Builders of small pick-and-place robots need to lift light parts, such as lenses, chips and moulded caps, that offer only a few millimetres of smooth surface. They need vacuum suction cups in two sizes, 4 mm and 6 mm, each on a fitting that takes its vacuum hose from the side. The parts sit at uneven heights and slightly out of level, and must not be pressed hard.

Each unit hangs from a tool plate, in a round recess 8.05 to 8.1 mm across and 1.5 mm deep. An M5 screw from above reaches 5 to 6 mm below the recess floor and is tightened to 1.5 N m. The hose fitting has a male M5 thread 4 mm long and a gasket 8 mm across. Hoses leave in different directions on different plates.

A worn cup must be replaceable by hand at the machine, without discarding the rest. A fitter must tell the two sizes apart at a glance. Work is indoors and dry.

| Target or limit | 4 mm | 6 mm |
|---|---|---|
| Vacuum, below atmosphere | 60 kPa | 60 kPa |
| Payload, level lift | 19 g | 43 g |
| Holding force over payload weight | 4 times | 4 times |
| Height difference taken up | 1.5 mm | 2.5 mm |
| Push on the work while doing so, at most | 0.5 N | 1.5 N |
| Slope of the work | 8° | 8° |
| Recess floor to work, at most | 30 mm | 30 mm |
| Circle round the axis, without hose fitting, at most | 14 mm | 14 mm |
| Mass, without hose fitting, at most | 10 g | 10 g |
| Volume, a year | 30,000 | 30,000 |
| Works cost, at most | €4 | €4 |

# The design

**What the vacuum gives and what the screw takes**

Holding force is sealed area times vacuum. A seal 4 mm across has 12.6 mm² × 0.06 N/mm² = 0.75 N; one of 6 mm has 28.3 mm² × 0.06 = 1.70 N. Four times the payload weights is 0.75 N and 1.69 N, so that area is just enough on paper, with nothing spare for a lip that draws inward as it is pulled. Such seals would break away at an estimated 0.65 N and 1.5 N, or about 3.5 times the payload weights.

The small cup therefore seals at 4 × √(0.75 / 0.65) = 4.3 mm, on a lip 4.8 mm across. That asks for a little more smooth surface on the work. The fold above the lip is narrower, 4.5 mm across. The large cup seals at 6 mm, on a lip 7 mm across, and falls short; its lip must grow to about 7.4 mm. Whether the parts offer 4.8 mm and 7.4 mm of smooth surface is still to be asked of the buyer.

The mounting screw loads the metal far more. At 1.5 N m an M5 screw pulls about 1.5 / (0.2 × 0.005) = 1,500 N. The fitting must carry that on the small ring round its screw hole.

**Taking up height and slope without a slide**

A flat cup on a sprung plunger would give the stroke. It needs a rod, a bush and a spring, and either a sliding vacuum seal or a hose that moves. It still hardly tilts. Three extra pieces per unit also work against the €4 aim.

A rubber bellows does both jobs in one piece. Its wall is spring and air duct together. One outward fold over a flared lip is enough. A second fold would add about 1.8 mm to the small cup and 2.4 mm to the large one. Both would still fit under 30 mm, but they would sway more when the arm moves, for more stroke than anybody asks for.

On an 8° slope, one side of the lip closes further than the other: 4.8 × sin 8° = 0.67 mm on the small lip and 7 × sin 8° = 0.97 mm on the large one. Taken alone, both are well inside the strokes of 2.2 and 3 mm.

**Stacking the height**

The unit splits into a metal adapter and a replaceable cup. One adapter serves both sizes, so it is made 60,000 times a year with one set of tools.

The mounting hole could run straight into the port and save height, but then the screw would need a seal. The limit leaves room for a blind hole. Counting down from the recess floor, the drilling is 7.7 mm deep, its point adds 0.76 mm, about 1 mm of metal follows, and the M5 port has a radius of 2.5 mm. That puts the port axis at 12 mm. Another 5.7 mm brings us to the cup's seat, which keeps the 8 mm gasket wholly on the flat. The cup adds 8.4 mm. The total is 26.1 mm.

**Square bar for the adapter**

A round bar would have to be 12 mm across to yield four flats 8.5 mm wide, and all four would have to be milled. Drawn square bar brings four flats with it. At 8.5 mm it leaves 0.25 mm a side to clean up the 8 mm locating boss all round. An 8 mm bar leaves nothing. A 10 mm bar measures 14.1 mm over its corners and breaks the 14 mm limit; ours measures 12.0 mm.

The material is C360 brass. Aluminium would be lighter, but brass fits the mass limit and cuts quickly with short chips, which suits small blind threads and the cost aim. The boss's end bears on a ring from 6 to 8 mm across, or 22 mm², so the screw presses it at 1,500 / 22 = 68 MPa, which drawn brass carries, as it yields at about 170 MPa or more.

Die casting would pay at this volume, but a mould that opens sideways leaves a parting line along the neck where the rubber seals, and one that opens lengthwise cannot release the neck. Threads and bores would need machining anyway. So blanks are sawn and turned at both ends. Neck, head, flange and air bore are cut in one chucking so that they run true to each other. The port is then drilled and tapped on a mill. Tumbling takes off the burrs and nickel plating finishes the part.

The port drilling is 6.7 mm deep with a flat bottom, which leaves 1.8 mm of far wall. A 140° drill point would cut that to about 1 mm.

**Holding the cup on with its own stretch**

Glue would rule out replacing the rubber by hand, and a clamp ring is another piece. Instead the adapter ends in a stem: a neck 4 mm across and 1.5 mm long, then a head 5 mm across. The cup has an inward bead that drops into the neck.

The bead's bore is 3.7 mm and its length 1.7 mm, so between flange and head it is squeezed by 0.2 / 1.7 = 12 %. That makes the seal. A blunt head would have to be worked in at an angle. Ours has a 2.8 mm tip that enters the bead freely, and a nose at 30° to the axis that opens it by 5 / 3.7, or 35 %, in a straight push. The head's outer edges are rounded so that they do not cut the rubber.

**Walls thin enough to fold**

Nitrile would resist oil. The press shop we can use fills it only down to a 0.8 mm wall, and in the 4 mm cup that leaves a throat of 2.8 − 1.6 = 1.2 mm and a stiff fold. Silicone of 45 Shore A fills walls of 0.33 to 0.5 mm, so both cups are silicone. The small throat is then 1.9 mm when free, a little over the stem's 1.8 mm air bore; under vacuum it closes to an estimated 1.5 mm. The 4 mm cup is pigmented black and the 6 mm cup stays translucent white, so the sizes are told apart by colour.

The lip tapers to a rim 0.2 mm high with a land 0.1 mm wide, which touches first. The cone under the collar is hollow and flexes as a further flank. The stroke ends softly, with the upper waist against the stem's nose.

Each cup is compression moulded, about 120 of each size per working day. One core forms the socket and another the bellows, and they meet in the upper waist. Two outer blocks draw sideways out of the waists. The plate that carries the bellows core also forms the lip's face, so no parting line crosses the land. The hardest release is the small cup's fold: its 3.4 mm core leaves through a 1.95 mm bore, a stretch of 74 %. The cups are then deflashed and post-cured.

**Fitting, aiming and replacing**

The stem is wetted with alcohol. The cup is held by its collar and pushed straight on until it meets the flange, at an estimated 7 N. The customer screws in the hose fitting, seats the round boss in the plate, turns the port to suit the hose and tightens the screw. A worn cup is peeled off by hand. There is no cable, and the hose end stands still on the tool plate while the lip moves.

**Check against the brief**

- Vacuum, 60 kPa: to be tested for leaks on glass.
- Payload and factor of four: to be tested on the 4 mm cup, missed on the 6 mm cup on our estimate. Break-away grows with the sealed area, on the small cup to an estimated 0.65 × (4.3 / 4)² = 0.75 N, or just over 4 times the weight of 19 g, with almost nothing spare. The 6 mm cup breaks away at an estimated 1.5 N, or about 3.5 times the weight of 43 g; at four times it lifts only 38 g. Before release its sealing diameter must grow to at least 6 × √(1.69 / 1.5) = 6.4 mm, on a lip of about 7.4 mm, which must be worked out together with its fold so that the stroke still ends against the stem. The break-away must then be measured, as both sizes rest on the estimate.
- Height difference: to be tested; strokes are estimated at 2.2 mm and just under 3 mm.
- Push: to be tested; estimated at 0.4 N and 1.2 N at full stroke.
- Slope, 8°: to be tested on the 4 mm cup, missed on the 6 mm cup. At the full height difference, with the lowest part sloping too, one side of the small lip must close by up to 1.5 + 0.67 = 2.17 mm, only just inside its estimated stroke of 2.2 mm. On the 6 mm cup, once its lip is widened to 7.4 mm, it is up to 2.5 + 7.4 × sin 8° = 3.53 mm, which is more than its stroke. Before release this cup needs a taller fold, its stroke and push to be worked out together with the wider lip; 3.9 mm of height is free for it, though the cup will sway more. The model still has the smaller lip and the lower fold on this cup.
- Recess floor to work: met, 26.1 mm of the 30 mm allowed.
- Circle round the axis: met, 12.0 mm over the corners against 14 mm.
- Mass: met, about 8.3 g a unit against 10 g.
- Recess, screw and hose fitting: met. The 8 mm boss has 0.05 to 0.1 mm of play and, at 2 mm high, reaches the floor of the 1.5 mm recess. The mounting thread is 6.5 mm deep for a screw that reaches 6 mm at most, and the port thread 5.5 mm. Before the gasket's thickness is taken off, the fitting's 4 mm thread ends 0.25 mm short of the axis and covers about a third of the air bore's mouth, which slows the pumping down.
- Hose direction: met, the port turns to any angle before tightening.
- Replacement by hand: to be tested. A dry cup is not expected to seat, so alcohol must be at hand.
- Telling sizes apart: met, by colour.
- Indoor, dry work: met, as neither nickel-plated brass nor silicone rusts.
- Volume, 30,000 of each: to be tested. It asks for about 240 adapters and 120 cups of each size per working day, and the cycle times are not yet measured.
- Cost, €4: not costed; material, machining, moulding and fitting must be added up before release. The shared adapter, the drawn flats and the push-on cup serve it.

Known weak spots: the rubber inside the folds is compressed by roughly 35 to 40 % at full stroke, where creasing can start, so fatigue life needs a cycling test before release. The silicone is not antistatic and not for oily work. Chips are among the parts, so the buyer must say whether static can harm them; if so, the cups need a static-dissipative silicone. There is no check valve, so lost vacuum drops the part; whether the robot's vacuum line must guard against that is an open question to the buyer. On an upright face the payload should be halved.

design.py (build123d, millimetres) builds the pieces and their assembly, and ends with product, the parts list, where each made piece names the folder of its shop programs. Its other words: bodies: what moves as one, the first standing still; joins: how the copies of a body hold; joints: a tree, each at 0 in the pose drawn; holds_by: the pair that keeps a setting, or hand, or load; stops: copies that meet at the end of a range; order: each copy with the way it comes from, and how far; show: about six seconds of the product at work; stands: false if it is held, hung or bolted down; mounted: what a wall, door or bench holds; flexes: a piece that bends as the hinge; part_of: the larger machine; carries: the load of its use; yearly: how many are made in a year; spec: the ratings, loads, sizes and flows of such a product; turn: leaves its place by turning; tools: tool points with their payload.

FILE: design.py
"""Two miniature bellows suction cups, a black one of 4 mm and a white one of 6 mm, each on a side-port adapter."""
from itertools import pairwise
from math import asin, degrees, pi, radians, sqrt, tan
from types import SimpleNamespace

from build123d import *


# Adapter: z = 0 is the flange's face, on which the cup seats; the port opens toward -y.
ADAPTER_H = 17.7
FLATS = 8.5  # drawn square bar
BOSS_D, BOSS_H = 8, 2  # locates in an 8.05 to 8.1 recess of the tool plate
FLANGE_D, FLANGE_H = 6.6, 0.5  # the collar stands out as a small step under it
CONE_ANGLE = 30  # both ends of the square, off the end face
BLEND_R, FOOT_R = 0.4, 0.3  # flange and boss into their cones
NECK_D, NECK_L = 4, 1.5  # one stem for both cups
HEAD_D, HEAD_L = 5, 2.3
TIP_D, NOSE_ANGLE = 2.8, 30  # the tip enters the cup's bead freely, and the cone behind it opens the bead
TIP_R, NOSE_R, HEAD_BACK_R = 0.3, 0.5, 0.2  # no edge of the head cuts the rubber
ROOT_R = 0.2  # both ends of the neck
BORE_D = 1.8  # air passage

# Mount and vacuum port: M5 x 0.8 female, ISO 261, 6H.
THREAD_D, PITCH, TAP_DRILL_D = 5, 0.8, 4.2
SINK_ANGLE = 90
MOUNT_SINK_D = 6
MOUNT_THREAD_L, MOUNT_DRILL_L = 6.5, 7.7  # blind, 1 mm clear of the port, so that the screw needs no seal
DRILL_POINT = 140
PORT_DROP = 12  # mounting face to the port's axis
PORT_SINK_D = 5.3  # the fitting's gasket seals on the flat round it
PORT_THREAD_L, PORT_DRILL_L = 5.5, 6.7  # flat-bottomed; a fitting with 4 mm of thread does not bottom

STEM_L = NECK_L + HEAD_L
NOSE_L = (HEAD_D - TIP_D) / 2 / tan(radians(NOSE_ANGLE))
PORT_Z = ADAPTER_H - PORT_DROP
CORNER_R = FLATS / sqrt(2)
CONE_SLOPE = tan(radians(CONE_ANGLE))

# Cups: z = 0 is the lip's sealing land.
CUP_H, COLLAR_D = 8.4, 7  # as moulded; on the stem the collar swells by up to 0.4
COLLAR_R = 0.5  # collar into its cone
RIM_H = 0.2  # the lip tapers to this edge
LIP_LAND = 0.1  # touches first; the seal spreads inward from it
SOCKET_GRIP = 0.3  # the socket is moulded so much smaller across than the stem, and stretches over it
BEAD_SQUEEZE = 0.2  # the bead is so much longer than the neck: 12 % between flange and head, which seals
SOCKET_LEAD = 0.4  # chamfer at the socket's mouth
POCKET_L = 0.6  # grips the head under the bead

# Each round of a fold is (diameter, height over the lip, radius); straight flanks join the rounds.
# The cone under the collar is hollow up to the root: it is the fourth flank of the bellows, and flexes with it.
# The lip draws inward as it is pulled, so only a share of sealed area times vacuum is held, an estimate.
CUP_4 = SimpleNamespace(
    seal_d=4.3, held=0.86, lip_d=4.8, crest_d=4.5, crest_z=1.8, crest_h=0.3, collar_z=4.3,
    low_waist=(2.9, 0.95, 0.35), top_waist=(2.8, 2.7, 0.4),
    low_bore=(1.95, 0.9, 0.7), crest_bore=(3.4, 1.8, 0.2), top_bore=(1.9, 2.75, 0.75), root=(5.5, 4.8, 0.7),
    stroke=2.2,
)
CUP_6 = SimpleNamespace(
    seal_d=6, held=0.88, lip_d=7, crest_d=7, crest_z=2, crest_h=0.4, collar_z=4.7,
    low_waist=(5, 1.15, 0.35), top_waist=(4.5, 3.5, 0.5),
    low_bore=(4.1, 1.1, 0.85), crest_bore=(5.8, 2.15, 0.2), top_bore=(3.55, 3.5, 1.05), root=(5.8, 5.05, 0.4),
    stroke=3,
)
TILT = 10  # of the lip, each way

SPACING = 15.2
TURN_4, TURN_6 = -43, -45

VACUUM_BAR = 0.6
SAFETY = 4  # level lift


def corners(sketch, *points):
    """The vertices of a sketch that lie at these points."""
    return [sketch.vertices().sort_by_distance(point)[0] for point in points]


def drill_tip(diameter):
    """Length of a drill's point."""
    return diameter / 2 / tan(radians(DRILL_POINT / 2))


def make_adapter():
    reach = CORNER_R + 1
    tip, nose, back = (TIP_D / 2, -STEM_L), (HEAD_D / 2, NOSE_L - STEM_L), (HEAD_D / 2, -NECK_L)
    neck = [(NECK_D / 2, -NECK_L), (NECK_D / 2, 0)]
    flange, foot = (FLANGE_D / 2, FLANGE_H), (BOSS_D / 2, ADAPTER_H - BOSS_H)
    with BuildPart() as adapter:
        # Square bar
        with BuildSketch(Plane.XY.offset(-STEM_L)):
            Rectangle(FLATS, FLATS)
        extrude(amount=STEM_L + ADAPTER_H)

        # Turned outline: stem, flange, two cones and the boss
        with BuildSketch(Plane.XZ) as outline:
            Polygon(
                (0, -STEM_L), tip, nose, back, *neck, (FLANGE_D / 2, 0), flange,
                (reach, FLANGE_H + (reach - FLANGE_D / 2) * CONE_SLOPE),
                (reach, ADAPTER_H - BOSS_H - (reach - BOSS_D / 2) * CONE_SLOPE),
                foot, (BOSS_D / 2, ADAPTER_H), (0, ADAPTER_H), align=None,
            )
            fillet(corners(outline, tip), TIP_R)
            fillet(corners(outline, nose), NOSE_R)
            fillet(corners(outline, back), HEAD_BACK_R)
            fillet(corners(outline, *neck), ROOT_R)
            fillet(corners(outline, flange), BLEND_R)
            fillet(corners(outline, foot), FOOT_R)
        revolve(axis=Axis.Z, mode=Mode.INTERSECT)

        # Blind mounting thread, ending in the drill's point
        with Locations((0, 0, ADAPTER_H)):
            CounterSinkHole(THREAD_D / 2, MOUNT_SINK_D / 2, MOUNT_THREAD_L, SINK_ANGLE)
            Hole(TAP_DRILL_D / 2, MOUNT_DRILL_L)
        with Locations((0, 0, ADAPTER_H - MOUNT_DRILL_L)):
            Cone(0, TAP_DRILL_D / 2, drill_tip(TAP_DRILL_D), align=(Align.CENTER, Align.CENTER, Align.MAX), mode=Mode.SUBTRACT)

        # Vacuum port
        with Locations(Plane.XZ.offset(FLATS / 2) * Pos(0, PORT_Z)):
            CounterSinkHole(THREAD_D / 2, PORT_SINK_D / 2, PORT_THREAD_L, SINK_ANGLE)
            Hole(TAP_DRILL_D / 2, PORT_DRILL_L)

        # Air bore, from the stem's tip into the port only
        with BuildSketch(Plane.XY.offset(-STEM_L)):
            Circle(BORE_D / 2)
        extrude(amount=STEM_L + PORT_Z, mode=Mode.SUBTRACT)
    return adapter.part


def waist(diameter, z, radius):
    """Centre and radius of a round that is narrowest at this diameter; the outline turns clockwise there."""
    return Vector(diameter / 2 + radius, z), -radius


def bulge(diameter, z, radius):
    """Centre and radius of a round that is widest at this diameter."""
    return Vector(diameter / 2 - radius, z), radius


def flank_corners(start, rounds, end):
    """Where the straight flanks meet that run from start to end and touch each of these rounds."""
    stations = [(Vector(start), 0), *rounds, (Vector(end), 0)]
    flanks = []
    for (centre, radius), (next_centre, next_radius) in pairwise(stations):
        span = next_centre - centre
        way = span.normalized().rotate(Axis.Z, degrees(asin((radius - next_radius) / span.length)))
        flanks.append(Axis(centre + radius * way.rotate(Axis.Z, -90), way))
    return [tuple(flank.intersect(next_flank))[:2] for flank, next_flank in pairwise(flanks)]


def cup_outside(cup):
    """Half section of lip, fold and collar."""
    rim, collar = (cup.lip_d / 2, RIM_H), (COLLAR_D / 2, cup.collar_z)
    crest_low, crest_top = [(cup.crest_d / 2, cup.crest_z + side * cup.crest_h / 2) for side in (-1, 1)]
    [low] = flank_corners(rim, [waist(*cup.low_waist)], crest_low)
    [top] = flank_corners(crest_top, [waist(*cup.top_waist)], collar)
    with BuildSketch() as section:
        Polygon((0, 0), (cup.lip_d / 2, 0), rim, low, crest_low, crest_top, top, collar, (COLLAR_D / 2, CUP_H), (0, CUP_H), align=None)
        fillet(corners(section, low), cup.low_waist[2])
        fillet(corners(section, top), cup.top_waist[2])
        fillet(corners(section, collar), COLLAR_R)
    return section.sketch


def cup_hollow(cup):
    """Half section of the inside as moulded: the bellows, a pocket for the stem's head and a bead for its neck."""
    neck_r, head_r = (NECK_D - SOCKET_GRIP) / 2, (HEAD_D - SOCKET_GRIP) / 2
    bead_z = CUP_H - NECK_L - BEAD_SQUEEZE
    seal, pocket = (cup.lip_d / 2 - LIP_LAND, 0), (head_r, bead_z - POCKET_L)
    rounds = [waist(*cup.low_bore), bulge(*cup.crest_bore), waist(*cup.top_bore), bulge(*cup.root)]
    folds = flank_corners(seal, rounds, pocket)
    back, bead = (head_r, bead_z), (neck_r, bead_z)
    mouth = [(neck_r, CUP_H - SOCKET_LEAD), (neck_r + SOCKET_LEAD, CUP_H)]
    with BuildSketch() as section:
        Polygon((0, 0), seal, *folds, pocket, back, bead, *mouth, (0, CUP_H), align=None)
        for fold, (_, radius) in zip(folds, rounds):
            fillet(corners(section, fold), abs(radius))
        fillet(corners(section, back), HEAD_BACK_R)
        fillet(corners(section, bead), ROOT_R)
    return section.sketch


def bellows_cup(cup):
    outside, hollow = cup_outside(cup), cup_hollow(cup)
    with BuildPart() as rubber:
        with BuildSketch(Plane.XZ):
            add(outside)
            add(hollow, mode=Mode.SUBTRACT)
        revolve(axis=Axis.Z)
    return rubber.part


def make_black_cup():
    return bellows_cup(CUP_4)


def make_white_cup():
    return bellows_cup(CUP_6)


def holding_force(cup):
    """Newtons at which the lip breaks away, an estimate: 0.75 on the 4 mm cup and 1.5 on the 6 mm cup."""
    return cup.held * pi * cup.seal_d**2 / 4 * VACUUM_BAR / 10


X_4, X_6 = -SPACING / 2, SPACING / 2
SEAT_4 = Location((X_4, 0, CUP_H), (0, 0, TURN_4))
SEAT_6 = Location((X_6, 0, CUP_H), (0, 0, TURN_6))
UNITS = [
    SimpleNamespace(size="4 mm", cup=CUP_4, rubber="Black cup-1", adapter="Adapter-1", x=X_4, seat=SEAT_4),
    SimpleNamespace(size="6 mm", cup=CUP_6, rubber="White cup-1", adapter="Adapter-2", x=X_6, seat=SEAT_6),
]


def pose(stroke=0, tilt=0):
    """Both bellows at this share of their stroke and of their tilt."""
    return {f"{u.size} bellows.{axis}": value for u in UNITS for axis, value in (("slide", stroke * u.cup.stroke), ("turn", tilt * TILT))}


if __name__ == "__main__":
    adapter = make_adapter()
    assembly = Compound(children=[
        SEAT_4 * adapter,  # Adapter-1
        SEAT_6 * adapter,  # Adapter-2
        Location((X_4, 0, 0)) * make_black_cup(),  # Black cup-1
        Location((X_6, 0, 0)) * make_white_cup(),  # White cup-1
    ])

# A passive part: no drives, cables or boards. Its only supply is the host's vacuum, at the side port.
product = {
    "name": "Bellows suction cups, 4 and 6 mm, on side-port adapters",
    "yearly": 30000,  # of each size, an estimate
    "part_of": "vacuum gripper of a pick-and-place robot",
    "stands": False,
    "mounted": [u.adapter for u in UNITS],  # each hangs from the robot's tool plate by its boss and M5 thread
    "pieces": {
        "Adapter": {"folder": "adapter", "material": "brass C360", "finish": "satin nickel"},
        # Black-pigmented silicone, not antistatic and not for oily work: the usual nitrile needs a wall of 0.8, which leaves no bellows
        "Black cup": {"folder": "black_cup", "material": "silicone", "finish": "black silicone"},
        "White cup": {"folder": "white_cup", "material": "silicone", "finish": "#eceef2 translucent silicone"},
    },
    # The adapters stand still on the tool plate, the collars are fast on their stems, and each lip moves on its own bellows.
    "bodies": {"adapters": [u.adapter for u in UNITS], **{f"{u.size} lip": [u.rubber] for u in UNITS}},
    "joins": [[u.rubber, u.adapter, "snap"] for u in UNITS],
    # The 4 mm bellows gives its stroke at 0.4 N and the 6 mm one at 1.2 N, and both spring back by themselves.
    # 0.6 bar of vacuum draws them in by 2.1 and 2.6, or by 1.5 and 2.1 with the rated load on the lip.
    # The rubber has no guide or pivot: it bends all through the fold and tilts to every side, not about one axis
    "joints": [
        {"name": f"{u.size} bellows", "type": "turn-slide", "on": "adapters", "moves": f"{u.size} lip",
         "at": [u.x, 0, u.cup.collar_z], "axis": [0, 0, 1], "about": [0, 1, 0],
         "range": {"slide": [0, u.cup.stroke], "turn": [-TILT, TILT]}, "flexes": u.rubber, "holds_by": "load"}
        for u in UNITS
    ],
    # The stroke ends softly: the upper waist rolls up against the stem's nose, round the open bore.
    "stops": [{"joint": f"{u.size} bellows.slide", "at": u.cup.stroke, "between": [u.rubber, u.adapter]} for u in UNITS],
    "tools": [{"on": u.rubber, "at": [u.x, 0, 0], "payload_kg": round(holding_force(u.cup) / SAFETY / 9.81, 3)} for u in UNITS],
    "carries": [{"on": [u.rubber], "newtons": round(holding_force(u.cup), 2)} for u in UNITS],  # the work hangs on the lip
    # The stem is wetted with alcohol. Soft jaws hold the cup by its collar and push it straight on, with about 7 N, until it meets the flange.
    "order": [
        {"put": [u.adapter for u in UNITS]},
        {"put": [u.rubber for u in UNITS], "from": [0, 0, -1], "travel": 2 * STEM_L},
    ],
    "show": [
        {"move": pose(tilt=1), "seconds": 0.8},
        {"move": pose(tilt=-1), "seconds": 1.2},
        {"move": pose(), "seconds": 0.8},
        {"move": pose(stroke=1), "seconds": 1.2},
        {"move": pose(stroke=1), "seconds": 1},
        {"move": pose(), "seconds": 1},
    ],
    "spec": {
        "size": [None, None, CUP_H + ADAPTER_H],
        "grams": 16.5,  # an estimate: two brass units of 8 to 8.5 g
        "mates": [[u.adapter, f"M{THREAD_D}"] for u in UNITS],
        # The pressure lies below the atmosphere's, not above it
        "flows": [
            {"of": "air", "bar": VACUUM_BAR, "in": [u.x, 0, RIM_H], "out": list((u.seat * Pos(0, PITCH - FLATS / 2, PORT_Z)).position), "bore": BORE_D}
            for u in UNITS
        ],
    },
}
